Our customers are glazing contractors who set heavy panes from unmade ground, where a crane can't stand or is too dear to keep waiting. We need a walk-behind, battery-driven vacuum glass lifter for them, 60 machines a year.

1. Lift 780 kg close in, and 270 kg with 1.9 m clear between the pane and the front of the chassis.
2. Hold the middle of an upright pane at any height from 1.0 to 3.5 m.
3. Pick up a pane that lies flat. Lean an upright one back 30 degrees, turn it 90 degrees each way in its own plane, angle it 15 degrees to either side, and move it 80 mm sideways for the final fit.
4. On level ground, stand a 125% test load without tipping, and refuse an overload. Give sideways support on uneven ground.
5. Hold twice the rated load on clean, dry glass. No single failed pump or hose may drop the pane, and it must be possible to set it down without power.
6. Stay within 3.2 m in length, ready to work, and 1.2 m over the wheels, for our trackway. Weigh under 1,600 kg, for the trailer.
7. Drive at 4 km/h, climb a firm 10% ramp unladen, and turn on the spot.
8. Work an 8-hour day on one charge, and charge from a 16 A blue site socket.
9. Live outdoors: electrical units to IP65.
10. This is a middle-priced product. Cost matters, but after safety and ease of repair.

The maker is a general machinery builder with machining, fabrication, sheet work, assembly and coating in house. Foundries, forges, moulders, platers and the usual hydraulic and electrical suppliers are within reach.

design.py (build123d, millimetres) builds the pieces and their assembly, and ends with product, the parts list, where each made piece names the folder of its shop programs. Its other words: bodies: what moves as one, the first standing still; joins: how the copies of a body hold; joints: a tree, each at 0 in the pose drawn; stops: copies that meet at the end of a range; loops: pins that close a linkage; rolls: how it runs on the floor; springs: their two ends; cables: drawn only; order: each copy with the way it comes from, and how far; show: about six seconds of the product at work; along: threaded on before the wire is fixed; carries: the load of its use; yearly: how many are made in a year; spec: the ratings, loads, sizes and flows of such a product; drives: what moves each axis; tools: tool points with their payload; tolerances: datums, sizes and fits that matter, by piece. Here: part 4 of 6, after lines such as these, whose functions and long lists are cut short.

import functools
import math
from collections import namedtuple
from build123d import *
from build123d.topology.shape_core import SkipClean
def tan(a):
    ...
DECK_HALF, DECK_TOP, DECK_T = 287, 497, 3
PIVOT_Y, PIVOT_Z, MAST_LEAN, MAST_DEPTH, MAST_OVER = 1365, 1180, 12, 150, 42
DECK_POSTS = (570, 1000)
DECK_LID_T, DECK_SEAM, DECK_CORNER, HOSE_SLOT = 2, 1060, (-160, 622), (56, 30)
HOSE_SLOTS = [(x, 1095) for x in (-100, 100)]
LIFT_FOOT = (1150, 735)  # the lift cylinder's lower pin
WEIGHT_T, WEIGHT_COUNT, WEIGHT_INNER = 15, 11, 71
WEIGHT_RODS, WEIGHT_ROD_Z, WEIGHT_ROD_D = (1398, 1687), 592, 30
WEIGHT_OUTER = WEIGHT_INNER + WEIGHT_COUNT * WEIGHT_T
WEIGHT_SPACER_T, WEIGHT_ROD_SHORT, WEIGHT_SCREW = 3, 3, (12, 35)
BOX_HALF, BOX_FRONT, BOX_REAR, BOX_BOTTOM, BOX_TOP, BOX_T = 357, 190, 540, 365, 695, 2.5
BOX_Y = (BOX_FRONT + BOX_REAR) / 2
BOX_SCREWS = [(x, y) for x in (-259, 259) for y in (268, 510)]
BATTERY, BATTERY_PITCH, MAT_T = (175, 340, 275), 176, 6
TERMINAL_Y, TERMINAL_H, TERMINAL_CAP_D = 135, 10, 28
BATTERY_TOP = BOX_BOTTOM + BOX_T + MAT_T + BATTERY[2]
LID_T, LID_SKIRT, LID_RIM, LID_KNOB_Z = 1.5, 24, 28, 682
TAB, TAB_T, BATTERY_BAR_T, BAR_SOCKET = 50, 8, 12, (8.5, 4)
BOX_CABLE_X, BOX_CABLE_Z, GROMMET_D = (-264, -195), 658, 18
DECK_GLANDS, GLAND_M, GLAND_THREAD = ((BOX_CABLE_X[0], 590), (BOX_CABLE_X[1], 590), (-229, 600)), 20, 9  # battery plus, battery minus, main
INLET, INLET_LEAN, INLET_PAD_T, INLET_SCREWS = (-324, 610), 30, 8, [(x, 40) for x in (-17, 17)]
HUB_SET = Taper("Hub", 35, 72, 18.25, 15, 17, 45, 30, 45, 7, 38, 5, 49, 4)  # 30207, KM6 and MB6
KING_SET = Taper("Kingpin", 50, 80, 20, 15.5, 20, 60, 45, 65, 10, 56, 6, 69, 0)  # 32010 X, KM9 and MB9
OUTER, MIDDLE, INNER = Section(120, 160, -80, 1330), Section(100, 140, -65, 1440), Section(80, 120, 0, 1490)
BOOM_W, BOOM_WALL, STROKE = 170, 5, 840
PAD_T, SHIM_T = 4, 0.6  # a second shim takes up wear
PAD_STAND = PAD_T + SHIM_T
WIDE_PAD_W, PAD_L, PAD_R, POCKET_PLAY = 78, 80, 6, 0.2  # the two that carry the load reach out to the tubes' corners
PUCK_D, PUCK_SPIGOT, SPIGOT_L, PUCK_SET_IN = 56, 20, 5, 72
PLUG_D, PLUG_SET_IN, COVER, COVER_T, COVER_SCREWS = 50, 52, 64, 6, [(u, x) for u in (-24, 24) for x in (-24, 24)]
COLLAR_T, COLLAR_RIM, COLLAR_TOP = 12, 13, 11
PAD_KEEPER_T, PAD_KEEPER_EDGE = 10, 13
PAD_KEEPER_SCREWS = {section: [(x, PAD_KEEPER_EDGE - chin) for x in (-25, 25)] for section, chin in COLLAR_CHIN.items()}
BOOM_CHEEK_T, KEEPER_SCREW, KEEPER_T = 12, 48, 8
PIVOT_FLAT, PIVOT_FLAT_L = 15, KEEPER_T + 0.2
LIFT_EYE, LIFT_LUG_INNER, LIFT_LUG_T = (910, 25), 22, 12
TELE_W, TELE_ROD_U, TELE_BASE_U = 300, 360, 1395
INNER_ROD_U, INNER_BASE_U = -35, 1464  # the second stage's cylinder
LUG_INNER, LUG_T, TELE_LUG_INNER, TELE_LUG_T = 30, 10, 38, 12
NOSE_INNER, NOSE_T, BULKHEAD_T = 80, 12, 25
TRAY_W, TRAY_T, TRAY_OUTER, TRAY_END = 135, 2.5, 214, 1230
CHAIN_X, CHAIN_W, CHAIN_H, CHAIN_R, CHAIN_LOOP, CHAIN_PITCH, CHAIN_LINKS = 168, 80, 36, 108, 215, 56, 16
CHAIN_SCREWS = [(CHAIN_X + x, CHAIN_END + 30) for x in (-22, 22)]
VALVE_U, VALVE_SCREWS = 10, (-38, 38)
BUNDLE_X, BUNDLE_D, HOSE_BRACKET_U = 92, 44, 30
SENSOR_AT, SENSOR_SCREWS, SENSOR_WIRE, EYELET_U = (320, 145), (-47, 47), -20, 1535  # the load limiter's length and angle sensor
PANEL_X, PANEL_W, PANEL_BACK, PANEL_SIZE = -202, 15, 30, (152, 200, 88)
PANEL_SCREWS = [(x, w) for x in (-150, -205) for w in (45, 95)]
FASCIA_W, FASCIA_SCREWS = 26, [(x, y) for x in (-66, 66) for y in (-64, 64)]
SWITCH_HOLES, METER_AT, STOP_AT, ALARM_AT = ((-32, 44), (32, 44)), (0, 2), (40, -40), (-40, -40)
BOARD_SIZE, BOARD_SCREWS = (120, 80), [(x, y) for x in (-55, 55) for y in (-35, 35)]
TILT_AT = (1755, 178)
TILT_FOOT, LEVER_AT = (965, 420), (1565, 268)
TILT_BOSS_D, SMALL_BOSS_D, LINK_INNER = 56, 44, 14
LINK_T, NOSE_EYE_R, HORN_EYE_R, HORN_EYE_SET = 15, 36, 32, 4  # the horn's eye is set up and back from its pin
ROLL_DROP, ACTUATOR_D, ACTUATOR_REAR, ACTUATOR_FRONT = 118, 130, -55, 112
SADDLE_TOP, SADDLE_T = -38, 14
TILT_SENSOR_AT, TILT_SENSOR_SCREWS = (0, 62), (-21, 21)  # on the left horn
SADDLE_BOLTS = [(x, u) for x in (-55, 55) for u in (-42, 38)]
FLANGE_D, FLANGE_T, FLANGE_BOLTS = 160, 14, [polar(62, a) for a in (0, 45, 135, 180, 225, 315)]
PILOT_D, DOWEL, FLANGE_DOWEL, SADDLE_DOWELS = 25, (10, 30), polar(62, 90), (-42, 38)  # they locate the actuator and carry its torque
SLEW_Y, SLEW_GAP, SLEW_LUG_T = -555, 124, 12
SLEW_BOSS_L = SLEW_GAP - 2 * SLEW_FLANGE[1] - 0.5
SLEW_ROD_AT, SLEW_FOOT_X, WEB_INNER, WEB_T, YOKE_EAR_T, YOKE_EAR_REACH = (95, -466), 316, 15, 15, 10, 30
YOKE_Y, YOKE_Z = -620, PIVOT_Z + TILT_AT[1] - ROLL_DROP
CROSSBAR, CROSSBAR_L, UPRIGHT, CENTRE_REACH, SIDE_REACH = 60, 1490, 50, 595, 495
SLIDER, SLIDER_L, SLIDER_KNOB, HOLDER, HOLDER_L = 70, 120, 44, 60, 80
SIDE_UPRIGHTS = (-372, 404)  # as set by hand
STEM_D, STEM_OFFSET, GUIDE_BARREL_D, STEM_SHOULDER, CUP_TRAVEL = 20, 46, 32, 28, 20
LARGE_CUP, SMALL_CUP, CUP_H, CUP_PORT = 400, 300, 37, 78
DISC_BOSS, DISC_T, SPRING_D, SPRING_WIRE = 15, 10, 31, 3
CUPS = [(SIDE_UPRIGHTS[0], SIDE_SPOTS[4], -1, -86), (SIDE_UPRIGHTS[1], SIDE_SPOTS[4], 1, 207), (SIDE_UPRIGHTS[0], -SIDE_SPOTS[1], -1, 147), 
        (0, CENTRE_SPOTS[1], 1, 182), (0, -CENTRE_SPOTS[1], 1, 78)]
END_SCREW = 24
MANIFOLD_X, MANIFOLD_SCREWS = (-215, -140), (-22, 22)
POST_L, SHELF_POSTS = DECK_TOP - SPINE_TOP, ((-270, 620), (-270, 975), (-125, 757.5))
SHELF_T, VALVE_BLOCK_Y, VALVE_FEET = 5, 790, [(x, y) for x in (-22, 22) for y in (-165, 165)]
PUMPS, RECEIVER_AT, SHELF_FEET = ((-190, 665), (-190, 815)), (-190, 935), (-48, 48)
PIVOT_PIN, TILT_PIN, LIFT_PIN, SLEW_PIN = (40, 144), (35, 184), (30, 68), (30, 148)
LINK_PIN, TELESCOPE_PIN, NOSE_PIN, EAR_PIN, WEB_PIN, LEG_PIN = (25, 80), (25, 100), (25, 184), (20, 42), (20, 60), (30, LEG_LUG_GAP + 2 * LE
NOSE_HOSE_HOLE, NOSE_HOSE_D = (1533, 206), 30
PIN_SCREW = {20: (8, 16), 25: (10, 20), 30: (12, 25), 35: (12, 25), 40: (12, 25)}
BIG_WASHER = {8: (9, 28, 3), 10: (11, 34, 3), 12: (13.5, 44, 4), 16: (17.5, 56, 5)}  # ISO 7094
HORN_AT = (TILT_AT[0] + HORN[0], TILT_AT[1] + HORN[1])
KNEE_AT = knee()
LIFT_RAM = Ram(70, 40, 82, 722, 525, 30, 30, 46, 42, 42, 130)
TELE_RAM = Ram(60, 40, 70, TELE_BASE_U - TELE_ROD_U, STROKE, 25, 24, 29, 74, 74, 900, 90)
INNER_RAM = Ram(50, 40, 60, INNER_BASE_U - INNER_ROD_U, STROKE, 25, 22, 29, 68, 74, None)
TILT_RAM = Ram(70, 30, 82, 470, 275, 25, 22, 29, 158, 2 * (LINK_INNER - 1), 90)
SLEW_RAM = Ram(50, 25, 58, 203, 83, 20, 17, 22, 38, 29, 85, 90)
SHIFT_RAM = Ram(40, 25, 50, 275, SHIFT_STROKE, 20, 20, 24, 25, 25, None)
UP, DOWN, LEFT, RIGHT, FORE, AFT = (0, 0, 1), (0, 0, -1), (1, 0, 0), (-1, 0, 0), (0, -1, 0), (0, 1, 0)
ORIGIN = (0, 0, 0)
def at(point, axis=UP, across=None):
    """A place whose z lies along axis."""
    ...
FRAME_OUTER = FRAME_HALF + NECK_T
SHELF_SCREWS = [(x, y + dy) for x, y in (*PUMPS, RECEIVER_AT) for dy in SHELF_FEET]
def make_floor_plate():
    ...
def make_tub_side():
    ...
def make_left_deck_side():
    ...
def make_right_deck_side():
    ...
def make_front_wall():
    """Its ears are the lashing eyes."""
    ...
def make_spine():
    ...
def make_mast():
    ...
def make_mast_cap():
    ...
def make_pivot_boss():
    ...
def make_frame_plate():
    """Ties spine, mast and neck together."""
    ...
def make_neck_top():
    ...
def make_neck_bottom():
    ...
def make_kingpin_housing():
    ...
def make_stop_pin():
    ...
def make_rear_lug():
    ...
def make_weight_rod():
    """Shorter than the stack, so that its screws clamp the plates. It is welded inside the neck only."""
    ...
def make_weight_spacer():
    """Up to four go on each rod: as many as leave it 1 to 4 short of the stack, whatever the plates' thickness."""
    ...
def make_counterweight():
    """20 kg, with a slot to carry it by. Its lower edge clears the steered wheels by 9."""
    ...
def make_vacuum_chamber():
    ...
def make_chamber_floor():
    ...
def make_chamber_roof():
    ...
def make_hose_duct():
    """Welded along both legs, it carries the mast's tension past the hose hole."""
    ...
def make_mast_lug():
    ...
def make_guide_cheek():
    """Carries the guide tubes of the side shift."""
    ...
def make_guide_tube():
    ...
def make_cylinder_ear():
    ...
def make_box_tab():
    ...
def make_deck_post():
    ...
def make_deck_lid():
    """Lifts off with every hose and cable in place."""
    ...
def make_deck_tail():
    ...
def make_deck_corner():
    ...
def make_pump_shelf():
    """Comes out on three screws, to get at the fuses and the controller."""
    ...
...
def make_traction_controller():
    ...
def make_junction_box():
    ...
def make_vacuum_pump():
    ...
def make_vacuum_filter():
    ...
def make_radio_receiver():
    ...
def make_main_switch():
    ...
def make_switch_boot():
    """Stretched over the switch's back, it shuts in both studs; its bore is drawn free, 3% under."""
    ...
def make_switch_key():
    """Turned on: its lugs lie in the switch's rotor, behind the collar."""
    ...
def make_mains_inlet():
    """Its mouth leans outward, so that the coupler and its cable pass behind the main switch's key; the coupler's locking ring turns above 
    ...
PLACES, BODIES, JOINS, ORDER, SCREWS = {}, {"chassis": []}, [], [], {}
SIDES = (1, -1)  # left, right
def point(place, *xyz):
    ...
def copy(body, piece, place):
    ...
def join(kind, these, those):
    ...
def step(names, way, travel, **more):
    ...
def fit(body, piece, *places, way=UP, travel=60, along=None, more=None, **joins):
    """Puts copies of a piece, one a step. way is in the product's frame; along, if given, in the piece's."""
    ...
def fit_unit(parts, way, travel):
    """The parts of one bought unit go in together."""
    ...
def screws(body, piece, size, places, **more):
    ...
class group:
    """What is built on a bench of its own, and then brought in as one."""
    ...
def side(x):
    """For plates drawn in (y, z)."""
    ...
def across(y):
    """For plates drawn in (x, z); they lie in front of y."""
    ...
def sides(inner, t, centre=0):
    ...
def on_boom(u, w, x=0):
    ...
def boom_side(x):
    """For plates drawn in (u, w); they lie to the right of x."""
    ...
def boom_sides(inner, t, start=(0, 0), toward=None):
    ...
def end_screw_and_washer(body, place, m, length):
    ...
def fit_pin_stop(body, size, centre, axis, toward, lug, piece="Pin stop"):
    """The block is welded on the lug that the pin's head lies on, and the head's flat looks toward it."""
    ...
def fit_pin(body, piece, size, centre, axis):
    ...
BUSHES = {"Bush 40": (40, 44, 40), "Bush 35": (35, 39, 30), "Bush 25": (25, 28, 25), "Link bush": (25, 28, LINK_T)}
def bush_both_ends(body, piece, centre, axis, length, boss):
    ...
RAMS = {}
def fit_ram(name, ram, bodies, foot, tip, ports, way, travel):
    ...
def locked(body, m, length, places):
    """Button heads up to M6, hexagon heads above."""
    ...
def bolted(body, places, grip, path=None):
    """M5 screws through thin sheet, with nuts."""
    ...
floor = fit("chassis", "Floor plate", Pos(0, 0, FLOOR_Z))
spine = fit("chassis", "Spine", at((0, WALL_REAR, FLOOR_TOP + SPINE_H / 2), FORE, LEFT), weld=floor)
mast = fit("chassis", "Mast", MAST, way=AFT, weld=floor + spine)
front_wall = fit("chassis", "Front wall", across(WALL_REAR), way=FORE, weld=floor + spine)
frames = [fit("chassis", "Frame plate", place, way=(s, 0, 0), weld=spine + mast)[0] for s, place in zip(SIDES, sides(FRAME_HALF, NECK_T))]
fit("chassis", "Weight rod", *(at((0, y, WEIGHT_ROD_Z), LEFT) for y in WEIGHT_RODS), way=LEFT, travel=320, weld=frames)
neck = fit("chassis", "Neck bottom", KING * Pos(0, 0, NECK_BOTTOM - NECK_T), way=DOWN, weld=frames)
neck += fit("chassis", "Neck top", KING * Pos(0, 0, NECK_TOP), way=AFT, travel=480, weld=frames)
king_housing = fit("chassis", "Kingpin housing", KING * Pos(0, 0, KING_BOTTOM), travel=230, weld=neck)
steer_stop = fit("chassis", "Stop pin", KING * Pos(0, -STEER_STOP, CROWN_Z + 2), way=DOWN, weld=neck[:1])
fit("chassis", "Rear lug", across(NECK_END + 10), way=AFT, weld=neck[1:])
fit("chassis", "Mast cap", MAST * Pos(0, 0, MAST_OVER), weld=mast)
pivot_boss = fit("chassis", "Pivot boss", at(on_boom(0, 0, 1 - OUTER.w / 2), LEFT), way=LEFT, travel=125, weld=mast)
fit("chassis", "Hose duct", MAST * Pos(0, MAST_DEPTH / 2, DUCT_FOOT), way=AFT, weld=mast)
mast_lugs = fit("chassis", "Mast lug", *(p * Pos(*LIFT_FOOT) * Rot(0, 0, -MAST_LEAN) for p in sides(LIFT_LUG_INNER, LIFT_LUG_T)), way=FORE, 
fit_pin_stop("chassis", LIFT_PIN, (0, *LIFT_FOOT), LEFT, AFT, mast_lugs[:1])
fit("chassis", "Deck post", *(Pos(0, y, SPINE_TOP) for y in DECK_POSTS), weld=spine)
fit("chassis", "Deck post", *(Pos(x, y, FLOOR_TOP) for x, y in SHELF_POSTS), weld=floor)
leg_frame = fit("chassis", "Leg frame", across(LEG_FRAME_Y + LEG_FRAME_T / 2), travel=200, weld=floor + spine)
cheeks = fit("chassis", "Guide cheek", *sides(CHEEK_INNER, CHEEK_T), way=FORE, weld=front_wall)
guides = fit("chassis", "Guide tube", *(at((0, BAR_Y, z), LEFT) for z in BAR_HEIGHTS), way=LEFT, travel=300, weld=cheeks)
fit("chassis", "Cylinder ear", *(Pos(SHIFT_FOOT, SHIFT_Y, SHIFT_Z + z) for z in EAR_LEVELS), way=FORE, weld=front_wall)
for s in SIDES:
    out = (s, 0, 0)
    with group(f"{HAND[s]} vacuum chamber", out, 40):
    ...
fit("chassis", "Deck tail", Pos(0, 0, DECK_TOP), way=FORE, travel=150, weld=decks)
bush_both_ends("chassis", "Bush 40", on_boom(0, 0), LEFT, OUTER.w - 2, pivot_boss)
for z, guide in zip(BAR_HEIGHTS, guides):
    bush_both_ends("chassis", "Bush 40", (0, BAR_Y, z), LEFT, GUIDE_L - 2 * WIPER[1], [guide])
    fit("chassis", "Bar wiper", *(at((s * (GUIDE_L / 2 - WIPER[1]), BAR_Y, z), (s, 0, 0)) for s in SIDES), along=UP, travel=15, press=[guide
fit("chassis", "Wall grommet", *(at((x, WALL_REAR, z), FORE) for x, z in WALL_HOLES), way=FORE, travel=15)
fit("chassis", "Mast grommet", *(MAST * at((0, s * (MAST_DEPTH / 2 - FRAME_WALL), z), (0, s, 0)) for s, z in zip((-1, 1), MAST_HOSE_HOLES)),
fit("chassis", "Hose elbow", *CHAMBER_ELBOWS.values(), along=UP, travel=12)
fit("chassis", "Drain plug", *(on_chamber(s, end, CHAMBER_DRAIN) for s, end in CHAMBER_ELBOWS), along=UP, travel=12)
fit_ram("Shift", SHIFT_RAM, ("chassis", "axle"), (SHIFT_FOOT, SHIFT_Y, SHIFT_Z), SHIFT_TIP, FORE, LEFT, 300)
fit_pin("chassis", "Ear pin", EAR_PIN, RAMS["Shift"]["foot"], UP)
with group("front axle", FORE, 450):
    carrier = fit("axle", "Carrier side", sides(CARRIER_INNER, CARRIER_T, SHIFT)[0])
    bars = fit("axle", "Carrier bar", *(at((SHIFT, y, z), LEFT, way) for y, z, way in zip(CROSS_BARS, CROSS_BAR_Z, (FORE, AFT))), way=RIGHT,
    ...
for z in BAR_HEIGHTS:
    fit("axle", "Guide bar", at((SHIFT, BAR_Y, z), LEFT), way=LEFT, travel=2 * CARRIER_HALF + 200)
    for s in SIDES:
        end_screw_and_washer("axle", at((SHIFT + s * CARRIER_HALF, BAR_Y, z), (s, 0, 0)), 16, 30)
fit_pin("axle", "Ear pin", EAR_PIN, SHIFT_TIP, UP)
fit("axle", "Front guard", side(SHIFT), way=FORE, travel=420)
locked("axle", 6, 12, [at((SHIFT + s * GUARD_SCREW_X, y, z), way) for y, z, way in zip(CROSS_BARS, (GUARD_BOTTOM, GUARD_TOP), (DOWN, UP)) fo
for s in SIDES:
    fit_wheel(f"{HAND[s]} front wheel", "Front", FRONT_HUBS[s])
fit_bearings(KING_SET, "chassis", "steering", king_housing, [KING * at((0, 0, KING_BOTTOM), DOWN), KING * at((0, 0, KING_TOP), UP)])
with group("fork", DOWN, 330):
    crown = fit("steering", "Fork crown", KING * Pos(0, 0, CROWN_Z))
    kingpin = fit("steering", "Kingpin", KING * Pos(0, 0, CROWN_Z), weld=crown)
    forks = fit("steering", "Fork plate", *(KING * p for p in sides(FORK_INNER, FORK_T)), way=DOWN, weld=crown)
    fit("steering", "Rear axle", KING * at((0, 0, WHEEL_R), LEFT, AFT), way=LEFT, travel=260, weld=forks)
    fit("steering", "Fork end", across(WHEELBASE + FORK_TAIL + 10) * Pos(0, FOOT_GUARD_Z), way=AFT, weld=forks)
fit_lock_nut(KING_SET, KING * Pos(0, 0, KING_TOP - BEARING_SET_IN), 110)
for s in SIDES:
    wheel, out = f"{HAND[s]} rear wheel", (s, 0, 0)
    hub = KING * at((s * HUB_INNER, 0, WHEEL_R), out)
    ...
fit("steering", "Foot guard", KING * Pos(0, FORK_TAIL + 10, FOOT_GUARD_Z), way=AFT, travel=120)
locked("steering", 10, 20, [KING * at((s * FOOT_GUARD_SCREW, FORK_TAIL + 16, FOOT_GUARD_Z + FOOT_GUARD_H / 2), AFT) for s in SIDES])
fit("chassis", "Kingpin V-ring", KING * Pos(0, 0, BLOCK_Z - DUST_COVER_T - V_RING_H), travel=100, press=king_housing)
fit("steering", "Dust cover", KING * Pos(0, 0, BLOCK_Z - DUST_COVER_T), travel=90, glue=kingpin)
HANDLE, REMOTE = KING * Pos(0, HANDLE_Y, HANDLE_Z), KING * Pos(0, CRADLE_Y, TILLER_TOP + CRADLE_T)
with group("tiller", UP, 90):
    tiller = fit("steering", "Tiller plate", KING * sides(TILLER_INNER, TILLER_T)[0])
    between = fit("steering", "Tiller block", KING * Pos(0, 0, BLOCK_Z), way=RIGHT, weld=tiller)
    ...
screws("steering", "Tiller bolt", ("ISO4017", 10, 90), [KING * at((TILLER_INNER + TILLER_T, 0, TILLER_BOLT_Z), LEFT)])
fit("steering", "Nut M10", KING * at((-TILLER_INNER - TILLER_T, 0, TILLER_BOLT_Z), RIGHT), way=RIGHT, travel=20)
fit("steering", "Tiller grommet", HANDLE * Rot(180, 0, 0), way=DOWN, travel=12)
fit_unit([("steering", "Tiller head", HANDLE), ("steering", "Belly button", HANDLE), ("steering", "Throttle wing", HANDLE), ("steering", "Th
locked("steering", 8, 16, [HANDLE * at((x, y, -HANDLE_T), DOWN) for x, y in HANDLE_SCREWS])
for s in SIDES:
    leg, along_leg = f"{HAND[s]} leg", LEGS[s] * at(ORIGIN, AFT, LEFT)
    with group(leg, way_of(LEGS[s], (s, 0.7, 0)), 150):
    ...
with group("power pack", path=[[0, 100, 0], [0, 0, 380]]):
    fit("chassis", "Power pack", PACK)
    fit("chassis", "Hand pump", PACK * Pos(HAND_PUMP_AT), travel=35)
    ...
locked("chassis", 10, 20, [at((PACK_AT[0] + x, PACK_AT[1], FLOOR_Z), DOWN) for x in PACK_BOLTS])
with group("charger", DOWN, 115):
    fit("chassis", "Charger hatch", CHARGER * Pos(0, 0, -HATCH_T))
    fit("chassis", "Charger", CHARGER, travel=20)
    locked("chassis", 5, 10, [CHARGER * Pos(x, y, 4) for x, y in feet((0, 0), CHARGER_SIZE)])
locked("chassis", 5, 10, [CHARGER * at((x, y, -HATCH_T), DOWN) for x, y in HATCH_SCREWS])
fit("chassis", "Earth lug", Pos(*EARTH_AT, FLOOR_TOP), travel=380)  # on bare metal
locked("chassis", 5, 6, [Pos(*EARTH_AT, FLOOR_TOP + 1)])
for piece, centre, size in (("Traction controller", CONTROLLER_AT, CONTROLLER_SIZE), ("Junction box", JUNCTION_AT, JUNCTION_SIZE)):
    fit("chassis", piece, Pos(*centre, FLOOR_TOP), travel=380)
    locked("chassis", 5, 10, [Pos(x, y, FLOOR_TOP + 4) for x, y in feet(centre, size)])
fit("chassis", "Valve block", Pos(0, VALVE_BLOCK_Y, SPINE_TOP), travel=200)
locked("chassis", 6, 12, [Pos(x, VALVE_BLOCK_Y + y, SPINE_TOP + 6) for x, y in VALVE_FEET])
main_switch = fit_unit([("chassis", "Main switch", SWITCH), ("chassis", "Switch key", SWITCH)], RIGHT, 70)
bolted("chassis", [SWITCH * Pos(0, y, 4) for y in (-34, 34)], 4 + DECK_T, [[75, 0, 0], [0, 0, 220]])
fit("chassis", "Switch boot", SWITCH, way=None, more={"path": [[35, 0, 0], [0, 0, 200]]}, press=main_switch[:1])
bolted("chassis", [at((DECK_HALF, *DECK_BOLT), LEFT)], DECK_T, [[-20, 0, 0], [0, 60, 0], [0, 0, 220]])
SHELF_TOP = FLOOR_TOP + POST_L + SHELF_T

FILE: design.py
with group("pump shelf", UP, 200):
    fit("chassis", "Pump shelf", Pos(0, 0, SHELF_TOP - SHELF_T))
    for x, y in PUMPS:
        fit_unit([("chassis", "Vacuum pump", Pos(x, y, SHELF_TOP)), ("chassis", "Vacuum filter", Pos(x + 46, y, SHELF_TOP + 95))], UP, 20)
    fit("chassis", "Radio receiver", Pos(*RECEIVER_AT, SHELF_TOP), travel=20)
    locked("chassis", 5, 10, [Pos(x, y, SHELF_TOP + 4) for x, y in SHELF_SCREWS])
locked("chassis", 8, 16, [Pos(x, y, SHELF_TOP) for x, y in SHELF_POSTS])

# Batteries and covers
INLET_PLACE = at((INLET[0], BOX_REAR + INLET_PAD_T, INLET[1]), AFT, RIGHT)
BATTERY_BAR_TOP = BATTERY_TOP + BATTERY_BAR_T
with group("battery box", UP, 60):
    box = fit("chassis", "Battery box", side(0))
    box += fit("chassis", "Box back", across(BOX_REAR), way=AFT, weld=box)
    for s, place in zip(SIDES, sides(BOX_INNER, BOX_T)):
        box_end = fit("chassis", "Box end", place, way=(s, 0, 0), weld=box)
        fit("chassis", "Box tab", Pos(s * BAR_SCREW_X, BOX_Y, BATTERY_BAR_TOP + 3), weld=box_end)
    fit("chassis", "Inlet pad", INLET_PLACE * Pos(0, 0, -INLET_PAD_T), way=AFT, weld=box[1:])
    fit("chassis", "Deck corner", Pos(0, 0, DECK_TOP), way=AFT, weld=box[1:])
    fit("chassis", "Cable gland", *(Pos(*centre, DECK_TOP + DECK_LID_T) for centre in DECK_GLANDS), travel=15)
    fit("chassis", "Gland nut", *(at((*centre, DECK_TOP), DOWN) for centre in DECK_GLANDS), way=DOWN, travel=15)
locked("chassis", 8, 16, [Pos(x, y, BOX_BOTTOM + BOX_T) for x, y in BOX_SCREWS])
mat = fit("chassis", "Battery mat", Pos(0, 0, BOX_BOTTOM + BOX_T), way=None, more={"path": [[0, 0, 30]]})
fit("chassis", "Cable grommet", *(at((x, BOX_REAR - BOX_T, BOX_CABLE_Z), AFT) for x in BOX_CABLE_X), way=AFT, travel=15)
BATTERY_X = [BATTERY_PITCH * (k - 1.5) for k in range(4)]
for x in (BATTERY_X[0], BATTERY_X[3]):  # the outer two slide in under the tabs
    fit("chassis", "Battery", Pos(x, BOX_Y, BATTERY_TOP - BATTERY[2]), way=None, more={"path": [[-math.copysign(60, x), 0, 0], [0, 0, 340]]}, rests=mat)
fit("chassis", "Battery", *(Pos(x, BOX_Y, BATTERY_TOP - BATTERY[2]) for x in BATTERY_X[1:3]), travel=340, rests=mat)
fit("chassis", "Battery bar", side(0) * Pos(BOX_Y, BATTERY_TOP + BATTERY_BAR_T / 2), way=None, more={"path": [[0, 50, 0], [0, 0, 60]]})
locked("chassis", 8, 20, [Pos(s * BAR_SCREW_X, BOX_Y, BATTERY_BAR_TOP + 20 - BAR_SOCKET[1] - (BAR_SOCKET[0] - 8) / 2 / tan(59)) for s in SIDES])
for k, x in enumerate(BATTERY_X):  # the strings' plus terminals are the outer two at the rear
    for s in SIDES:
        fit("chassis", "Battery fuse" if s > 0 and k in (0, 3) else "Terminal bolt", Pos(x, BOX_Y + s * TERMINAL_Y, BATTERY_TOP + TERMINAL_H), travel=50)
fit("chassis", "Clip nut", at((0, BOX_REAR, LID_KNOB_Z), AFT, LEFT), travel=30, clamp=box[1:])
fit("chassis", "Mains inlet", INLET_PLACE, way=AFT)
locked("chassis", 5, 10, [INLET_PLACE * Pos(x, y, 4) for x, y in INLET_SCREWS])
fit("chassis", "Hose grommet", *(Pos(*centre, DECK_TOP) for centre in HOSE_SLOTS), travel=10)
fit("chassis", "Deck lid", Pos(0, 0, DECK_TOP), way=None, more={"path": [[0, 0, 140], [750, 0, 0]]})
fit("chassis", "Deck knob", *(Pos(0, y, DECK_TOP + DECK_LID_T) for y in DECK_POSTS), travel=25)
with group("battery lid", UP, 60):
    lid = fit("chassis", "Box lid", Pos(0, LID_Y, BOX_TOP + LID_T) * Rot(0, 180, 0))
    fit("chassis", "Lid tray", Pos(0, LID_Y, BOX_TOP + LID_T), weld=lid)  # spot welds
fit("chassis", "Lid knob", at((0, LID_REAR, LID_KNOB_Z), AFT), way=AFT, travel=20)

# Counterweights
for s in SIDES:
    out = (s, 0, 0)
    fit("chassis", "Weight spacer", *(at((s * x, y, WEIGHT_ROD_Z), out) for y in WEIGHT_RODS for x in range(FRAME_OUTER, WEIGHT_INNER, WEIGHT_SPACER_T)), way=out, travel=190)
    fit("chassis", "Counterweight", *(side(s * (WEIGHT_INNER + (k + 0.5) * WEIGHT_T) - WEIGHT_T / 2) for k in range(WEIGHT_COUNT)), way=out, travel=180)
    for y in WEIGHT_RODS:
        end = at((s * WEIGHT_OUTER, y, WEIGHT_ROD_Z), out)
        fit("chassis", "Washer M12", end, way=out, travel=20)
        screws("chassis", "Weight screw, thread lock", ("ISO4762", *WEIGHT_SCREW), [end * Pos(0, 0, BIG_WASHER[12][2])])

# Boom
BOOM = at(on_boom(0, BOOM_W), FORE, LEFT)
CHAIN_LEVELS = (TRAY_W, TRAY_W + 2 * CHAIN_R)


def on_wall(place):
    return BOOM * at(*place, UP)


def fit_pucks(body, section):
    top, *others, _ = round_the_tube(section, section.rear + PUCK_SET_IN)
    shimmed = Pos(0, 0, SHIM_T)
    fit(body, "Rear shim", on_wall(top), along=UP, travel=15)
    fit(body, "Rear pad", on_wall(top) * shimmed * Rot(180, 0, 0), along=DOWN, travel=15)
    fit(body, "Puck shim", *map(on_wall, others), along=UP, travel=15)
    fit(body, "Slide puck", *(on_wall(place) * shimmed for place in others), along=UP, travel=15)
    fit(body, "Seam puck", *map(on_wall, beside_the_seam(section)), along=UP, travel=15)


def under_mouth(section):
    return on_wall(round_the_tube(section, section.front - PAD_L / 2)[-1])


def fit_pads(body, section, drawn_out):
    """The bottom pad slides into the mouth while the next section is drawn out; the plugs go in from outside."""
    into_mouth = dict(way=FORE, travel=PAD_L + 15, more={"aside": {name: [0, -300, 0] for b in drawn_out for name in BODIES[b]}})
    fit(body, "Bottom shim", under_mouth(section) * Pos(0, 0, -SHIM_T), **into_mouth)
    fit(body, "Bottom pad", under_mouth(section) * Pos(0, 0, -BOOM_WALL - PAD_STAND), **into_mouth)
    keeper = BOOM * Pos(0, -section.h / 2, section.front)
    fit(body, "Middle pad keeper" if section is MIDDLE else "Pad keeper", keeper, way=DOWN, travel=50)
    locked(body, 10, 20, [keeper * Pos(x, y, PAD_KEEPER_T) for x, y in PAD_KEEPER_SCREWS[section]])
    for wall in map(on_wall, plug_places(section)):
        fit(body, "Slide plug", wall * Rot(180, 0, 0), along=DOWN, travel=15)
        fit(body, "Plug cover", wall, along=UP, travel=10)
        locked(body, 6, 12, [wall * Pos(u, x, COVER_T) for u, x in COVER_SCREWS])


with group("boom", UP, 200):
    outer = fit("boom", "Outer boom", BOOM)
    outer_collar = fit("boom", "Outer collar", BOOM * Pos(0, 0, OUTER.front - COLLAR_T), way=FORE, weld=outer)
    fit("boom", "Boom end", BOOM * Pos(0, 0, OUTER.rear - 4), way=AFT, weld=outer)
    boom_cheeks = [fit("boom", "Boom cheek", place, way=(s, 0, 0), weld=outer)[0] for s, place in zip(SIDES, boom_sides(OUTER.w / 2, BOOM_CHEEK_T))]
    fit("boom", "Outer doubler", under_mouth(OUTER), way=DOWN, weld=outer + outer_collar)
    lug_doubler = fit("boom", "Lug doubler", on_wall(round_the_tube(OUTER, LIFT_EYE[0])[-1]), way=DOWN, weld=outer)
    boom_lugs = fit("boom", "Boom lug", *boom_sides(LIFT_LUG_INNER, LIFT_LUG_T, LIFT_EYE), way=DOWN, weld=lug_doubler)
    fit_pin_stop("boom", LIFT_PIN, on_boom(*LIFT_EYE), LEFT, UP, boom_lugs[:1])
    fit("boom", "Rod lug", *boom_sides(TELE_LUG_INNER, TELE_LUG_T, (TELE_ROD_U, TELE_W)), weld=outer)
    fit("boom", "Lifting lug", boom_side(48) * Pos(130, BOOM_W + OUTER.h / 2), weld=outer)
    fit("boom", "Chain tray", across(PIVOT_Y) * Pos(0, PIVOT_Z), way=LEFT, weld=outer)
    fit("boom", "Hose bracket", across(PIVOT_Y - HOSE_BRACKET_U) * Pos(0, PIVOT_Z), way=LEFT, weld=outer)
    fit("boom", "Panel bracket", across(PIVOT_Y - PANEL_BACK) * Pos(0, PIVOT_Z), way=RIGHT, weld=boom_cheeks[1:])
    with group("middle section", FORE, 1450):
        middle = fit("middle section", "Middle boom", BOOM)
        middle_collar = fit("middle section", "Middle collar", BOOM * Pos(0, 0, MIDDLE.front - COLLAR_T), way=FORE, weld=middle)
        fit("middle section", "Middle doubler", under_mouth(MIDDLE), way=DOWN, weld=middle + middle_collar)
        fit("middle section", "Barrel lug", *boom_sides(TELE_LUG_INNER, TELE_LUG_T, (TELE_BASE_U, TELE_W)), weld=middle)
        with group("inner section", FORE, 1550):
            inner = fit("inner section", "Inner boom", BOOM)
            bulkhead = fit("inner section", "Bulkhead", BOOM * Pos(0, 0, INNER.front), way=FORE, weld=inner)
            noses = [fit("inner section", "Nose plate", place, way=(s, 0, 0), weld=bulkhead)[0] for s, place in zip(SIDES, boom_sides(NOSE_INNER, NOSE_T))]
            fit("inner section", "Chain bracket", Pos(on_boom(0, CHAIN_LEVELS[1] - 5)), way=LEFT, weld=noses[:1])
            for size, centre, toward in ((TILT_PIN, TILT_AT, AFT), (NOSE_PIN, LEVER_AT, AFT), (NOSE_PIN, TILT_FOOT, FORE)):
                fit_pin_stop("inner section", size, on_boom(*centre), RIGHT, toward, noses[1:])
            fit("inner section", "Nose grommet", at(on_boom(*NOSE_HOSE_HOLE, NOSE_INNER), LEFT), way=LEFT, travel=20)
            fit_ram("Second telescope", INNER_RAM, ("inner section", "middle section"), on_boom(INNER_BASE_U, BOOM_W), on_boom(INNER_ROD_U, BOOM_W), UP, AFT, 1520)
            fit_pin("inner section", "Link pin", LINK_PIN, on_boom(INNER_BASE_U, BOOM_W), LEFT)
            fit_pucks("inner section", INNER)
        BODIES["drawn out"] = ["Second telescope cylinder rod-1"]
        fit_pads("middle section", MIDDLE, ("inner section", "drawn out"))
        del BODIES["drawn out"]
        fit("middle section", "Captive pin", at(on_boom(INNER_ROD_U, BOOM_W), LEFT), way=LEFT, travel=MIDDLE.w + 15, press=middle)
        fit_pucks("middle section", MIDDLE)
    fit_pads("boom", OUTER, ("inner section", "middle section"))
    fit_ram("First telescope", TELE_RAM, ("middle section", "boom"), on_boom(TELE_BASE_U, TELE_W), on_boom(TELE_ROD_U, TELE_W), UP, UP, 200)
    fit_pin("middle section", "Telescope pin", TELESCOPE_PIN, on_boom(TELE_BASE_U, TELE_W), LEFT)
    fit_pin("boom", "Telescope pin", TELESCOPE_PIN, on_boom(TELE_ROD_U, TELE_W), LEFT)
KEEPER = at(on_boom(0, 0, OUTER.w / 2 + BOOM_CHEEK_T), LEFT, AFT)
fit("boom", "Pivot pin", KEEPER * Rot(0, 0, 90), way=LEFT, travel=165)
fit("boom", "Pivot keeper", KEEPER, way=LEFT, travel=20)
end_screw_and_washer("boom", KEEPER * Pos(0, 0, PIVOT_FLAT_L), *PIN_SCREW[PIVOT_PIN[0]])
locked("boom", 10, 20, [KEEPER * Pos(0, KEEPER_SCREW, KEEPER_T)])
fit_ram("Lift", LIFT_RAM, ("lift barrel", "lift rod"), (0, *LIFT_FOOT), on_boom(*LIFT_EYE), DOWN, (0, -0.7, -0.7), 120)
fit_pin("chassis", "Lift pin", LIFT_PIN, RAMS["Lift"]["foot"], LEFT)
fit_pin("boom", "Lift pin", LIFT_PIN, RAMS["Lift"]["tip"], LEFT)

LIFT_SENSORS = [RAMS["Lift"]["place"] * at(port, LEFT, UP) for port in TRANSDUCERS]
fit("lift barrel", "Pressure transducer", *LIFT_SENSORS, along=UP, travel=16)
LIFT_END = RAMS["Lift"]["place"] * at(END_SWITCH, AFT, UP)
fit("lift barrel", "Lift end switch", LIFT_END, along=UP, travel=16)
SENSOR = at(on_boom(*SENSOR_AT, -OUTER.w / 2), RIGHT, FORE)
EYELET = at(on_boom(EYELET_U, SENSOR_AT[1] + SENSOR_WIRE, -NOSE_INNER - NOSE_T), RIGHT, DOWN)
fit("boom", "Boom sensor", SENSOR, way=RIGHT, travel=20)
locked("boom", 5, 10, [SENSOR * Pos(u, 0, 5) for u in SENSOR_SCREWS])
fit("inner section", "Wire eyelet", EYELET, way=RIGHT, travel=20)
locked("inner section", 5, 10, [EYELET * Pos(0, 0, 1)])
for s, u in CLAMPS:
    clamp = at(on_boom(u, CLAMP_W, s * OUTER.w / 2), (s, 0, 0), FORE)
    stack = 3 if s > 0 else 1
    fit("boom", "Pipe clamp", *(clamp * Pos(0, 0, 20 * k) for k in range(stack)), along=UP, travel=6)
    screws("boom", "Stack screw" if s > 0 else "Clamp screw", ("ISO4762", 5, 20 * stack + 5), [clamp * Pos(0, 0, 20 * stack)])
step([copy(body, piece, boom_side(CHAIN_X + CHAIN_W / 2)) for body, piece in (("boom", "Drag chain"), ("inner section", "Chain end"))], None, 0, path=[[0, 0, 25], [120, 0, 0]])
bolted("boom", [Pos(on_boom(u + CHAIN_PITCH, CHAIN_LEVELS[0] + 4, x)) for x, u in CHAIN_SCREWS], 4 + TRAY_T)
locked("inner section", 5, 10, [Pos(on_boom(u, CHAIN_LEVELS[1] + 4, x)) for x, u in CHAIN_SCREWS])
VALVE = Pos(on_boom(VALVE_U, BOOM_W + OUTER.h / 2))
fit_unit([("boom", "Slide valve", VALVE), ("boom", "Valve switch", VALVE), ("valve spool", "Valve spool", VALVE)], UP, 60)
locked("boom", 5, 12, [VALVE * Pos(x, 0, 7) for x in VALVE_SCREWS])

# Control panel
PANEL = at(on_boom(PANEL_BACK, PANEL_W, PANEL_X), AFT, RIGHT)
FASCIA = PANEL * Pos(0, FASCIA_W, PANEL_SIZE[2] + 2)
BOARD = PANEL * Pos(0, FASCIA_W, BOARD_Z)
fit("boom", "Panel case", PANEL, way=AFT)
screws("boom", "Panel screw", ("ISO7380", 5, 10), [at(on_boom(PANEL_BACK + 5, w, x), FORE) for x, w in PANEL_SCREWS])
fit("boom", "Vacuum board", BOARD, way=AFT, travel=90)
screws("boom", "Board screw", ("ISO4762", 3, 8), [BOARD * Pos(x, y, 1.6) for x, y in BOARD_SCREWS])
fit("boom", "Panel gasket", PANEL, way=AFT, travel=10)
with group("fascia", AFT, 60):
    fit("boom", "Panel fascia", FASCIA * Pos(0, 0, -2))
    for place, parts, holder in ((STOP_AT, ("Stop button body", "Stop button head"), "Stop button nut"), (ALARM_AT, ("Alarm lamp",), "Alarm nut"), (METER_AT, ("Battery meter",), "Meter ring"),
                                 *((hole, ("Vacuum switch",), "Switch clip") for hole in SWITCH_HOLES)):
        names = fit_unit([("boom", part, FASCIA * Pos(*place)) for part in parts], AFT, 50)
        clip = holder == "Switch clip"
        fit("boom", holder, FASCIA * Pos(*place, -8 if clip else 0), way=FORE, travel=50, clamp=names if clip else [])
    fit("boom", "Stop button contacts", FASCIA * Pos(*STOP_AT), way=FORE, travel=20)
screws("boom", "Fascia screw", ("ISO7380", 4, 10), [FASCIA * Pos(x, y, 0) for x, y in FASCIA_SCREWS])

# Head
TILT = on_boom(*TILT_AT)
ROLL = at((0, TILT_Y, YOKE_Z), FORE, LEFT)
SLEW = (0, SLEW_Y, YOKE_Z)
TILT_SENSOR = at(on_boom(*tuple(Vector(TILT_AT) + Vector(TILT_SENSOR_AT))[:2], LUG_INNER + LUG_T), LEFT, AFT)
with group("head", FORE, 150):
    saddle = fit("head", "Head saddle", Pos(TILT) * Pos(0, 0, SADDLE_TOP) * Rot(0, 180, 0))
    horns = fit("head", "Head horn", *boom_sides(LUG_INNER, LUG_T, TILT_AT), weld=saddle)
    tilt_boss = fit("head", "Tilt boss", at(TILT, LEFT) * Pos(0, 0, 1 - NOSE_INNER), way=LEFT, travel=170, weld=horns)
    fit_pin_stop("head", LINK_PIN, on_boom(*HORN_AT), RIGHT, DOWN, horns[1:])
    bush_both_ends("head", "Bush 35", TILT, LEFT, 2 * NOSE_INNER - 2, tilt_boss)
    fit("head", "Dowel pin", *(Pos(TILT) * at((0, -u, SADDLE_TOP), DOWN) for u in SADDLE_DOWELS), way=DOWN, travel=20, press=saddle)
    fit_unit([("head", "Rotary actuator", ROLL), ("knuckle", "Actuator shaft", ROLL)], DOWN, 40)
    screws("head", "Head bolt, thread lock", ("ISO4762", 12, 30), [Pos(TILT) * Pos(x, -u, SADDLE_TOP) for x, u in SADDLE_BOLTS])
    fit("head", "Tilt sensor", TILT_SENSOR, way=LEFT, travel=20)
    locked("head", 5, 10, [TILT_SENSOR * Pos(u, 0, 4) for u in TILT_SENSOR_SCREWS])
fit_pin("inner section", "Tilt pin", TILT_PIN, TILT, RIGHT)
with group("levers", UP, 150):
    lever_boss = fit("lever", "Lever boss", at(on_boom(*LEVER_AT, 1 - NOSE_INNER), LEFT))
    levers = [fit("lever", "Tilt lever", place, way=(s, 0, 0), weld=lever_boss)[0] for s, place in zip(SIDES, boom_sides(LUG_INNER, LUG_T, LEVER_AT, KNEE_AT))]
    fit_pin_stop("lever", LINK_PIN, on_boom(*KNEE_AT), RIGHT, DOWN, levers[1:])
    bush_both_ends("lever", "Bush 25", on_boom(*LEVER_AT), LEFT, 2 * NOSE_INNER - 2, lever_boss)
fit_pin("inner section", "Nose pin", NOSE_PIN, on_boom(*LEVER_AT), RIGHT)
with group("links", UP, 100):
    spacer = fit("link", "Link spacer", at(on_boom(*HORN_AT, -LINK_INNER), LEFT))
    links = [fit("link", "Tilt link", place, way=(s, 0, 0), weld=spacer) for s, place in zip(SIDES, boom_sides(LINK_INNER, LINK_T, KNEE_AT, HORN_AT))]
    for s, link in zip(SIDES, links):
        fit("link", "Link bush", *(at(on_boom(*end, s * LINK_INNER), (s, 0, 0)) for end in (KNEE_AT, HORN_AT)), along=UP, travel=15, press=link)
fit_pin("head", "Link pin", LINK_PIN, on_boom(*HORN_AT), RIGHT)
fit_ram("Tilt", TILT_RAM, ("tilt barrel", "tilt rod"), on_boom(*TILT_FOOT), on_boom(*KNEE_AT), UP, UP, 120)
fit_pin("inner section", "Nose pin", NOSE_PIN, on_boom(*TILT_FOOT), RIGHT)
fit_pin("lever", "Link pin", LINK_PIN, on_boom(*KNEE_AT), RIGHT)
with group("knuckle", FORE, 80):
    flange = fit("knuckle", "Roll flange", ROLL * Pos(0, 0, ACTUATOR_FRONT + FLANGE_T) * Rot(0, 180, 0))
    webs = fit("knuckle", "Slew web", *(Pos(SLEW) * Pos(0, 0, z) for z in (WEB_INNER, -WEB_INNER - WEB_T)), way=LEFT, travel=170, weld=flange)
    slew_boss = fit("knuckle", "Slew boss", Pos(SLEW) * Pos(0, 0, -SLEW_BOSS_L / 2), way=UP, travel=SLEW_BOSS_L, weld=webs)
    fit_pin_stop("knuckle", WEB_PIN, (*SLEW_ROD_AT, YOKE_Z), UP, FORE, webs[:1], "Yoke pin stop")
    fit("knuckle", "Slew bush", *(at(SLEW, way) * Pos(0, 0, SLEW_BOSS_L / 2) for way in (UP, DOWN)), along=UP, travel=30, press=slew_boss)
    fit("knuckle", "Dowel pin", ROLL * at((*FLANGE_DOWEL, ACTUATOR_FRONT + FLANGE_T), DOWN), way=AFT, travel=20, press=flange)
screws("knuckle", "Head bolt, thread lock", SCREWS["Head bolt, thread lock"], [ROLL * Pos(x, y, ACTUATOR_FRONT + FLANGE_T) for x, y in FLANGE_BOLTS])

# Yoke
YOKE = Pos(0, YOKE_Y, YOKE_Z)
SLEW_FOOT = (SLEW_FOOT_X, YOKE_Y + CROSSBAR / 2 + YOKE_EAR_REACH, YOKE_Z)


def clamp_on(frame, piece, bar, knob=0):
    """A sleeve with its threaded boss; gives its name and the place of its knob."""
    corner, reach = frame * at((0, 0, knob), CORNER, UP), corner_reach(bar)
    sleeve_ = fit("yoke", piece, frame)
    fit("yoke", "Knob boss", corner * Pos(0, 0, reach + 1.5), along=UP, travel=20, weld=sleeve_)
    return sleeve_, corner * Pos(0, 0, reach - SPOT_DEPTH + CLAMP_STUD)


def close_end(frame, plug, size, bar):
    """A plug, and the screw whose head keeps the sleeves on."""
    fit("yoke", plug, frame, along=UP, travel=25, press=bar)
    locked("yoke", 6, 6, [at(Vector(point(frame, 0, 0, -END_SCREW)) + Vector(FORE) * size / 2, FORE)])


def fit_holder(k):
    x, z, stem_side, _ = CUPS[k]
    with group(f"holder {k + 1}", UP if z > 0 else DOWN, CENTRE_REACH - abs(z) + HOLDER_L):
        holder, knob = clamp_on(YOKE * Pos(x, 0, z) * Rot(0, 0, 45 + 45 * stem_side), "Holder sleeve", UPRIGHT)
        fit("yoke", "Stem barrel", STEMS[k], way=(stem_side, 0, 0), weld=holder)
    fit("yoke", "Clamp knob", knob, along=UP, travel=30)


STEMS = [YOKE * at((x + s * STEM_OFFSET, HOLDER / 2, z), FORE, LEFT) for x, z, s, _ in CUPS]
MANIFOLDS = [YOKE * at((x, CROSSBAR / 2, 0), AFT, LEFT) for x in MANIFOLD_X]
with group("yoke", FORE, 100):
    crossbar = fit("yoke", "Crossbar", YOKE * at(ORIGIN, LEFT, DOWN))
    ends, hub_lugs = [], []
    for s in SIDES:
        turn = Rot(0, 90 - 90 * s, 0)
        upright = fit("yoke", "Centre upright", YOKE * turn, way=(0, 0, s), weld=crossbar)
        hub_lugs += fit("yoke", "Hub lug", YOKE * turn * Pos(0, 0, SLEW_GAP / 2), way=(0, 0, s), travel=CENTRE_REACH, weld=upright)
        ends.append((YOKE * turn * Pos(0, 0, CENTRE_REACH), upright))
    fit("yoke", "Hub cross", YOKE * across(-CROSSBAR / 2), way=FORE, weld=crossbar)
    ears = fit("yoke", "Yoke ear", *(Pos(SLEW_FOOT) * Pos(0, 0, z) * Rot(0, 0, 180) for z in (CROSSBAR / 2 - YOKE_EAR_T, -CROSSBAR / 2)), way=AFT, weld=crossbar)
    fit_pin_stop("yoke", SLEW_PIN, SLEW, UP, FORE, hub_lugs[:1], "Yoke pin stop")
    fit_pin_stop("yoke", WEB_PIN, SLEW_FOOT, UP, FORE, ears[:1], "Yoke pin stop")
    for x in SIDE_UPRIGHTS:
        with group(f"upright at {x}", (math.copysign(1, x), 0, 0), CROSSBAR_L / 2 - abs(x) + SLIDER_L):
            slider, knob = clamp_on(YOKE * at((x, 0, 0), LEFT, DOWN), "Crossbar sleeve", CROSSBAR, SLIDER_KNOB)
            for s in SIDES:
                turn = YOKE * Pos(x, 0, 0) * Rot(0, 90 - 90 * s, 0)
                ends.append((turn * Pos(0, 0, SIDE_REACH), fit("yoke", "Side upright", turn, way=(0, 0, s), weld=slider)))
        fit("yoke", "Clamp knob", knob, along=UP, travel=30)
    for k in range(len(CUPS)):
        fit_holder(k)
    for end, bar in ends:
        close_end(end, "Upright plug", UPRIGHT, bar)
    for s in SIDES:
        close_end(YOKE * at((s * CROSSBAR_L / 2, 0, 0), (s, 0, 0)), "Crossbar plug", CROSSBAR, crossbar)
    for place in MANIFOLDS:
        fit("yoke", "Vacuum manifold", place, way=AFT, travel=25)
        screws("yoke", "Manifold screw", ("ISO4762", 4, 25), [place * Pos(x, 0, 20) for x in MANIFOLD_SCREWS])
fit_pin("yoke", "Slew pin", SLEW_PIN, SLEW, UP)
fit_ram("Slew", SLEW_RAM, ("slew barrel", "slew rod"), SLEW_FOOT, (*SLEW_ROD_AT, YOKE_Z), AFT, (0.3, 0.95, 0), 80)
fit_pin("yoke", "Web pin", WEB_PIN, SLEW_FOOT, UP)
fit_pin("knuckle", "Web pin", WEB_PIN, RAMS["Slew"]["tip"], UP)

# Cups
CUP_ELBOWS = []
for k, (stem, (x, _, _, bearing)) in enumerate(zip(STEMS, CUPS)):
    cup, size, back = f"cup {k + 1}", "Large" if x else "Small", stem * Pos(0, 0, STEM_L) * Rot(0, 0, bearing)
    CUP_ELBOWS.append(back * at((CUP_PORT, 0, DISC_BOSS), DOWN, LEFT))
    with group(cup, FORE, STEM_L + 5):
        fit(cup, f"{size} cup pad", back, way=FORE, travel=30, overmould=fit(cup, f"{size} cup disc", back))
        fit(cup, "Hose elbow", CUP_ELBOWS[-1], along=UP, travel=12)
        fit(cup, "Cup stem", stem, way=AFT, travel=20)
        fit(cup, "Bonded seal", back * Pos(0, 0, SCREW_SEAT), way=FORE, travel=25)
        screws(cup, "Cup screw, thread lock", ("ISO4762", 10, 35), [back * Pos(0, 0, SCREW_SEAT + 1.5)])
        fit("yoke", "Cup spring", stem * Pos(0, 0, HOLDER), way=AFT, travel=STEM_L + 5)
    end_screw_and_washer(cup, stem * Rot(180, 0, 0), *PIN_SCREW[20])

remote = fit_unit([("steering", "Remote case", REMOTE), ("steering", "Remote bumper", REMOTE * Pos(0, 0, 62)), ("steering", "Remote stop", REMOTE * Pos(0, 36, 88))], UP, 130)
join("rests", remote[:1], cradle)


def copies(name, shape):
    return [place * shape for place in PLACES[name]]


if __name__ == "__main__":
    assembly = Compound(children=[
        *copies("Floor plate", make_floor_plate()),  # Floor plate
        *copies("Spine", make_spine()),  # Spine
        *copies("Mast", make_mast()),  # Mast
        *copies("Front wall", make_front_wall()),  # Front wall
        *copies("Frame plate", make_frame_plate()),  # Frame plate
        *copies("Neck bottom", make_neck_bottom()),  # Neck bottom
        *copies("Neck top", make_neck_top()),  # Neck top
        *copies("Kingpin housing", make_kingpin_housing()),  # Kingpin housing
        *copies("Stop pin", make_stop_pin()),  # Stop pin
        *copies("Rear lug", make_rear_lug()),  # Rear lug
        *copies("Weight rod", make_weight_rod()),  # Weight rod
        *copies("Mast cap", make_mast_cap()),  # Mast cap
        *copies("Pivot boss", make_pivot_boss()),  # Pivot boss
        *copies("Hose duct", make_hose_duct()),  # Hose duct
        *copies("Mast lug", make_mast_lug()),  # Mast lug
        *copies("Pin stop", make_pin_stop()),  # Pin stop
        *copies("Deck post", make_deck_post()),  # Deck post
        *copies("Leg frame", make_leg_frame()),  # Leg frame
        *copies("Guide cheek", make_guide_cheek()),  # Guide cheek
        *copies("Guide tube", make_guide_tube()),  # Guide tube
        *copies("Cylinder ear", make_cylinder_ear()),  # Cylinder ear
        *copies("Vacuum chamber", make_vacuum_chamber()),  # Vacuum chamber
        *copies("Chamber floor", make_chamber_floor()),  # Chamber floor
        *copies("Chamber roof", make_chamber_roof()),  # Chamber roof
        *copies("Tub side", make_tub_side()),  # Tub side
        *copies("Leg pad", make_leg_pad()),  # Leg pad
        *copies("Left deck side", make_left_deck_side()),  # Left deck side
        *copies("Box tab", make_box_tab()),  # Box tab
        *copies("Lower leg lug", make_lower_leg_lug()),  # Lower leg lug
        *copies("Upper leg lug", make_upper_leg_lug()),  # Upper leg lug
        *copies("Right deck side", make_right_deck_side()),  # Right deck side
        *copies("Deck tail", make_deck_tail()),  # Deck tail
        *copies("Bush 40", bush(*BUSHES["Bush 40"])),  # Bush 40
        *copies("Bar wiper", make_bar_wiper()),  # Bar wiper
        *copies("Wall grommet", make_wall_grommet()),  # Wall grommet
        *copies("Mast grommet", make_mast_grommet()),  # Mast grommet
        *copies("Hose elbow", make_hose_elbow()),  # Hose elbow
        *copies("Drain plug", make_drain_plug()),  # Drain plug
        *copies("Shift cylinder barrel", ram_barrel(SHIFT_RAM)),  # Shift cylinder barrel
        *copies("Shift cylinder rod", ram_rod(SHIFT_RAM)),  # Shift cylinder rod
        *copies("Ear pin", make_ear_pin()),  # Ear pin
        *copies("Washer M8", washer(8)),  # Washer M8
        *copies("Screw M8x16, thread lock", screw(*SCREWS["Screw M8x16, thread lock"])),  # Screw M8x16, thread lock
        *copies("Carrier side", make_carrier_side()),  # Carrier side
        *copies("Carrier bar", make_carrier_bar()),  # Carrier bar
        *copies("Mudguard", make_mudguard()),  # Mudguard
        *copies("Transaxle", make_transaxle()),  # Transaxle
        *copies("Drive motor", make_drive_motor()),  # Drive motor
        *copies("Drive brake", make_drive_brake()),  # Drive brake
        *copies("Half shaft", make_half_shaft()),  # Half shaft
        *copies("Screw M12x25, thread lock", screw(*SCREWS["Screw M12x25, thread lock"])),  # Screw M12x25, thread lock
        *copies("Skid plate", make_skid_plate()),  # Skid plate
        *copies("Guide bar", make_guide_bar()),  # Guide bar
        *copies("Washer M16", washer(16)),  # Washer M16
        *copies("Screw M16x30, thread lock", screw(*SCREWS["Screw M16x30, thread lock"])),  # Screw M16x30, thread lock

        *copies("Front guard", make_front_guard()),  # Front guard
        *copies("Screw M6x12, thread lock", screw(*SCREWS["Screw M6x12, thread lock"])),  # Screw M6x12, thread lock
        *copies("Front rim", make_front_rim()),  # Front rim
        *copies("Front tyre", make_front_tyre()),  # Front tyre
        *copies("Wheel bolt, thread lock", screw(*SCREWS["Wheel bolt, thread lock"])),  # Wheel bolt, thread lock
        *copies("Kingpin bearing cup", bearing_cup(KING_SET)),  # Kingpin bearing cup
        *copies("Kingpin bearing cone", bearing_cone(KING_SET)),  # Kingpin bearing cone
        *copies("Kingpin seal", shaft_seal(KING_SET)),  # Kingpin seal
        *copies("Fork crown", make_fork_crown()),  # Fork crown
        *copies("Kingpin", make_kingpin()),  # Kingpin
        *copies("Fork plate", make_fork_plate()),  # Fork plate
        *copies("Rear axle", make_rear_axle()),  # Rear axle
        *copies("Fork end", make_fork_end()),  # Fork end
        *copies("Kingpin nut", lock_nut(KING_SET)),  # Kingpin nut
        *copies("Kingpin tab washer", tab_washer(KING_SET)),  # Kingpin tab washer
        *copies("Kingpin V-ring", make_v_ring()),  # Kingpin V-ring
        *copies("Rear hub", make_rear_hub()),  # Rear hub
        *copies("Hub bearing cup", bearing_cup(HUB_SET)),  # Hub bearing cup
        *copies("Hub bearing cone", bearing_cone(HUB_SET)),  # Hub bearing cone
        *copies("Hub seal", shaft_seal(HUB_SET)),  # Hub seal
        *copies("Hub nut", lock_nut(HUB_SET)),  # Hub nut
        *copies("Hub washer", make_hub_washer()),  # Hub washer
        *copies("Hub tab washer", tab_washer(HUB_SET)),  # Hub tab washer
        *copies("Hub cap", make_hub_cap()),  # Hub cap
        *copies("Rear rim", make_rear_rim()),  # Rear rim
        *copies("Rear tyre", make_rear_tyre()),  # Rear tyre
        *copies("Foot guard", make_foot_guard()),  # Foot guard
        *copies("Screw M10x20, thread lock", screw(*SCREWS["Screw M10x20, thread lock"])),  # Screw M10x20, thread lock
        *copies("Dust cover", make_dust_cover()),  # Dust cover
        *copies("Tiller plate", make_tiller_plate()),  # Tiller plate
        *copies("Tiller block", make_tiller_block()),  # Tiller block
        *copies("Tiller stay", make_tiller_stay()),  # Tiller stay
        *copies("Handle plate", make_handle_plate()),  # Handle plate
        *copies("Remote cradle", make_remote_cradle()),  # Remote cradle
        *copies("Tiller bolt", screw(*SCREWS["Tiller bolt"])),  # Tiller bolt
        *copies("Nut M10", nylon_nut(10)),  # Nut M10
        *copies("Tiller grommet", make_tiller_grommet()),  # Tiller grommet
        *copies("Tiller head", make_tiller_head()),  # Tiller head
        *copies("Belly button", make_belly_button()),  # Belly button
        *copies("Throttle wing", make_throttle_wing()),  # Throttle wing
        *copies("Leg tube", make_leg_tube()),  # Leg tube
        *copies("Leg sector", make_leg_sector()),  # Leg sector
        *copies("Leg washer", make_leg_washer()),  # Leg washer
        *copies("Spindle nut", make_spindle_nut()),  # Spindle nut
        *copies("Leg end", make_leg_end()),  # Leg end
        *copies("Roller axle", make_roller_axle()),  # Roller axle
        *copies("Leg roller", make_leg_roller()),  # Leg roller
        *copies("Leg spindle", make_leg_spindle()),  # Leg spindle
        *copies("Spindle knob", make_spindle_knob()),  # Spindle knob
        *copies("Leg pin", make_leg_pin()),  # Leg pin
        *copies("Latch body", make_latch_body()),  # Latch body
        *copies("Latch plunger", make_latch_plunger()),  # Latch plunger
        *copies("Power pack", make_power_pack()),  # Power pack
        *copies("Hand pump", make_hand_pump()),  # Hand pump
        *copies("Lever clip", make_lever_clip()),  # Lever clip
        *copies("Pump lever", make_pump_lever()),  # Pump lever
        *copies("Pump motor", make_pump_motor()),  # Pump motor
        *copies("Pump motor screw", screw(*SCREWS["Pump motor screw"])),  # Pump motor screw
        *copies("Oil filter", make_oil_filter()),  # Oil filter
        *copies("Charger hatch", make_charger_hatch()),  # Charger hatch
        *copies("Charger", make_charger()),  # Charger
        *copies("Screw M5x10, thread lock", screw(*SCREWS["Screw M5x10, thread lock"])),  # Screw M5x10, thread lock
        *copies("Earth lug", crimp_eye()),  # Earth lug
        *copies("Screw M5x6, thread lock", screw(*SCREWS["Screw M5x6, thread lock"])),  # Screw M5x6, thread lock
        *copies("Traction controller", make_traction_controller()),  # Traction controller
        *copies("Junction box", make_junction_box()),  # Junction box
        *copies("Valve block", make_valve_block()),  # Valve block
        *copies("Main switch", make_main_switch()),  # Main switch
        *copies("Switch key", make_switch_key()),  # Switch key
        *copies("Switch boot", make_switch_boot()),  # Switch boot
        *copies("Screw M5x16", screw(*SCREWS["Screw M5x16"])),  # Screw M5x16
        *copies("Nut M5", nylon_nut(5)),  # Nut M5
        *copies("Pump shelf", make_pump_shelf()),  # Pump shelf
        *copies("Vacuum pump", make_vacuum_pump()),  # Vacuum pump
        *copies("Vacuum filter", make_vacuum_filter()),  # Vacuum filter
        *copies("Radio receiver", make_radio_receiver()),  # Radio receiver
        *copies("Battery box", make_battery_box()),  # Battery box
        *copies("Box back", make_box_back()),  # Box back
        *copies("Box end", make_box_end()),  # Box end
        *copies("Inlet pad", make_inlet_pad()),  # Inlet pad
        *copies("Deck corner", make_deck_corner()),  # Deck corner
        *copies("Cable gland", make_cable_gland()),  # Cable gland
        *copies("Gland nut", make_gland_nut()),  # Gland nut
        *copies("Battery mat", make_battery_mat()),  # Battery mat
        *copies("Cable grommet", make_cable_grommet()),  # Cable grommet
        *copies("Battery", make_battery()),  # Battery
        *copies("Battery bar", make_battery_bar()),  # Battery bar
        *copies("Screw M8x20, thread lock", screw(*SCREWS["Screw M8x20, thread lock"])),  # Screw M8x20, thread lock
        *copies("Battery fuse", make_battery_fuse()),  # Battery fuse
        *copies("Terminal bolt", make_terminal_bolt()),  # Terminal bolt
        *copies("Clip nut", make_clip_nut()),  # Clip nut
        *copies("Mains inlet", make_mains_inlet()),  # Mains inlet
        *copies("Hose grommet", make_hose_grommet()),  # Hose grommet
        *copies("Deck lid", make_deck_lid()),  # Deck lid
        *copies("Deck knob", make_deck_knob()),  # Deck knob
        *copies("Box lid", make_box_lid()),  # Box lid
        *copies("Lid tray", make_lid_tray()),  # Lid tray
        *copies("Lid knob", make_lid_knob()),  # Lid knob
        *copies("Weight spacer", make_weight_spacer()),  # Weight spacer
        *copies("Counterweight", make_counterweight()),  # Counterweight
        *copies("Weight screw, thread lock", screw(*SCREWS["Weight screw, thread lock"])),  # Weight screw, thread lock
        *copies("Washer M12", washer(12)),  # Washer M12
        *copies("Outer boom", make_outer_boom()),  # Outer boom
        *copies("Outer collar", make_outer_collar()),  # Outer collar
        *copies("Boom end", make_boom_end()),  # Boom end
        *copies("Boom cheek", make_boom_cheek()),  # Boom cheek
        *copies("Outer doubler", make_outer_doubler()),  # Outer doubler
        *copies("Lug doubler", make_lug_doubler()),  # Lug doubler
        *copies("Boom lug", make_boom_lug()),  # Boom lug
        *copies("Rod lug", make_rod_lug()),  # Rod lug
        *copies("Lifting lug", make_lifting_lug()),  # Lifting lug
        *copies("Chain tray", make_chain_tray()),  # Chain tray
        *copies("Panel bracket", make_panel_bracket()),  # Panel bracket
        *copies("Hose bracket", make_hose_bracket()),  # Hose bracket
        *copies("Middle boom", make_middle_boom()),  # Middle boom
        *copies("Middle collar", make_middle_collar()),  # Middle collar
        *copies("Middle doubler", make_middle_doubler()),  # Middle doubler
        *copies("Barrel lug", make_barrel_lug()),  # Barrel lug
        *copies("Inner boom", make_inner_boom()),  # Inner boom
        *copies("Bulkhead", make_bulkhead()),  # Bulkhead
        *copies("Nose plate", make_nose_plate()),  # Nose plate
        *copies("Chain bracket", make_chain_bracket()),  # Chain bracket
        *copies("Nose grommet", make_nose_grommet()),  # Nose grommet
        *copies("Second telescope cylinder barrel", ram_barrel(INNER_RAM)),  # Second telescope cylinder barrel
        *copies("Second telescope cylinder rod", ram_rod(INNER_RAM)),  # Second telescope cylinder rod
        *copies("Link pin", make_link_pin()),  # Link pin
        *copies("Washer M10", washer(10)),  # Washer M10
        *copies("Rear pad", make_rear_pad()),  # Rear pad
        *copies("Slide puck", make_slide_puck()),  # Slide puck
        *copies("Seam puck", make_seam_puck()),  # Seam puck
        *copies("Rear shim", make_rear_shim()),  # Rear shim
        *copies("Puck shim", make_puck_shim()),  # Puck shim
        *copies("Bottom pad", make_bottom_pad()),  # Bottom pad
        *copies("Bottom shim", make_bottom_shim()),  # Bottom shim
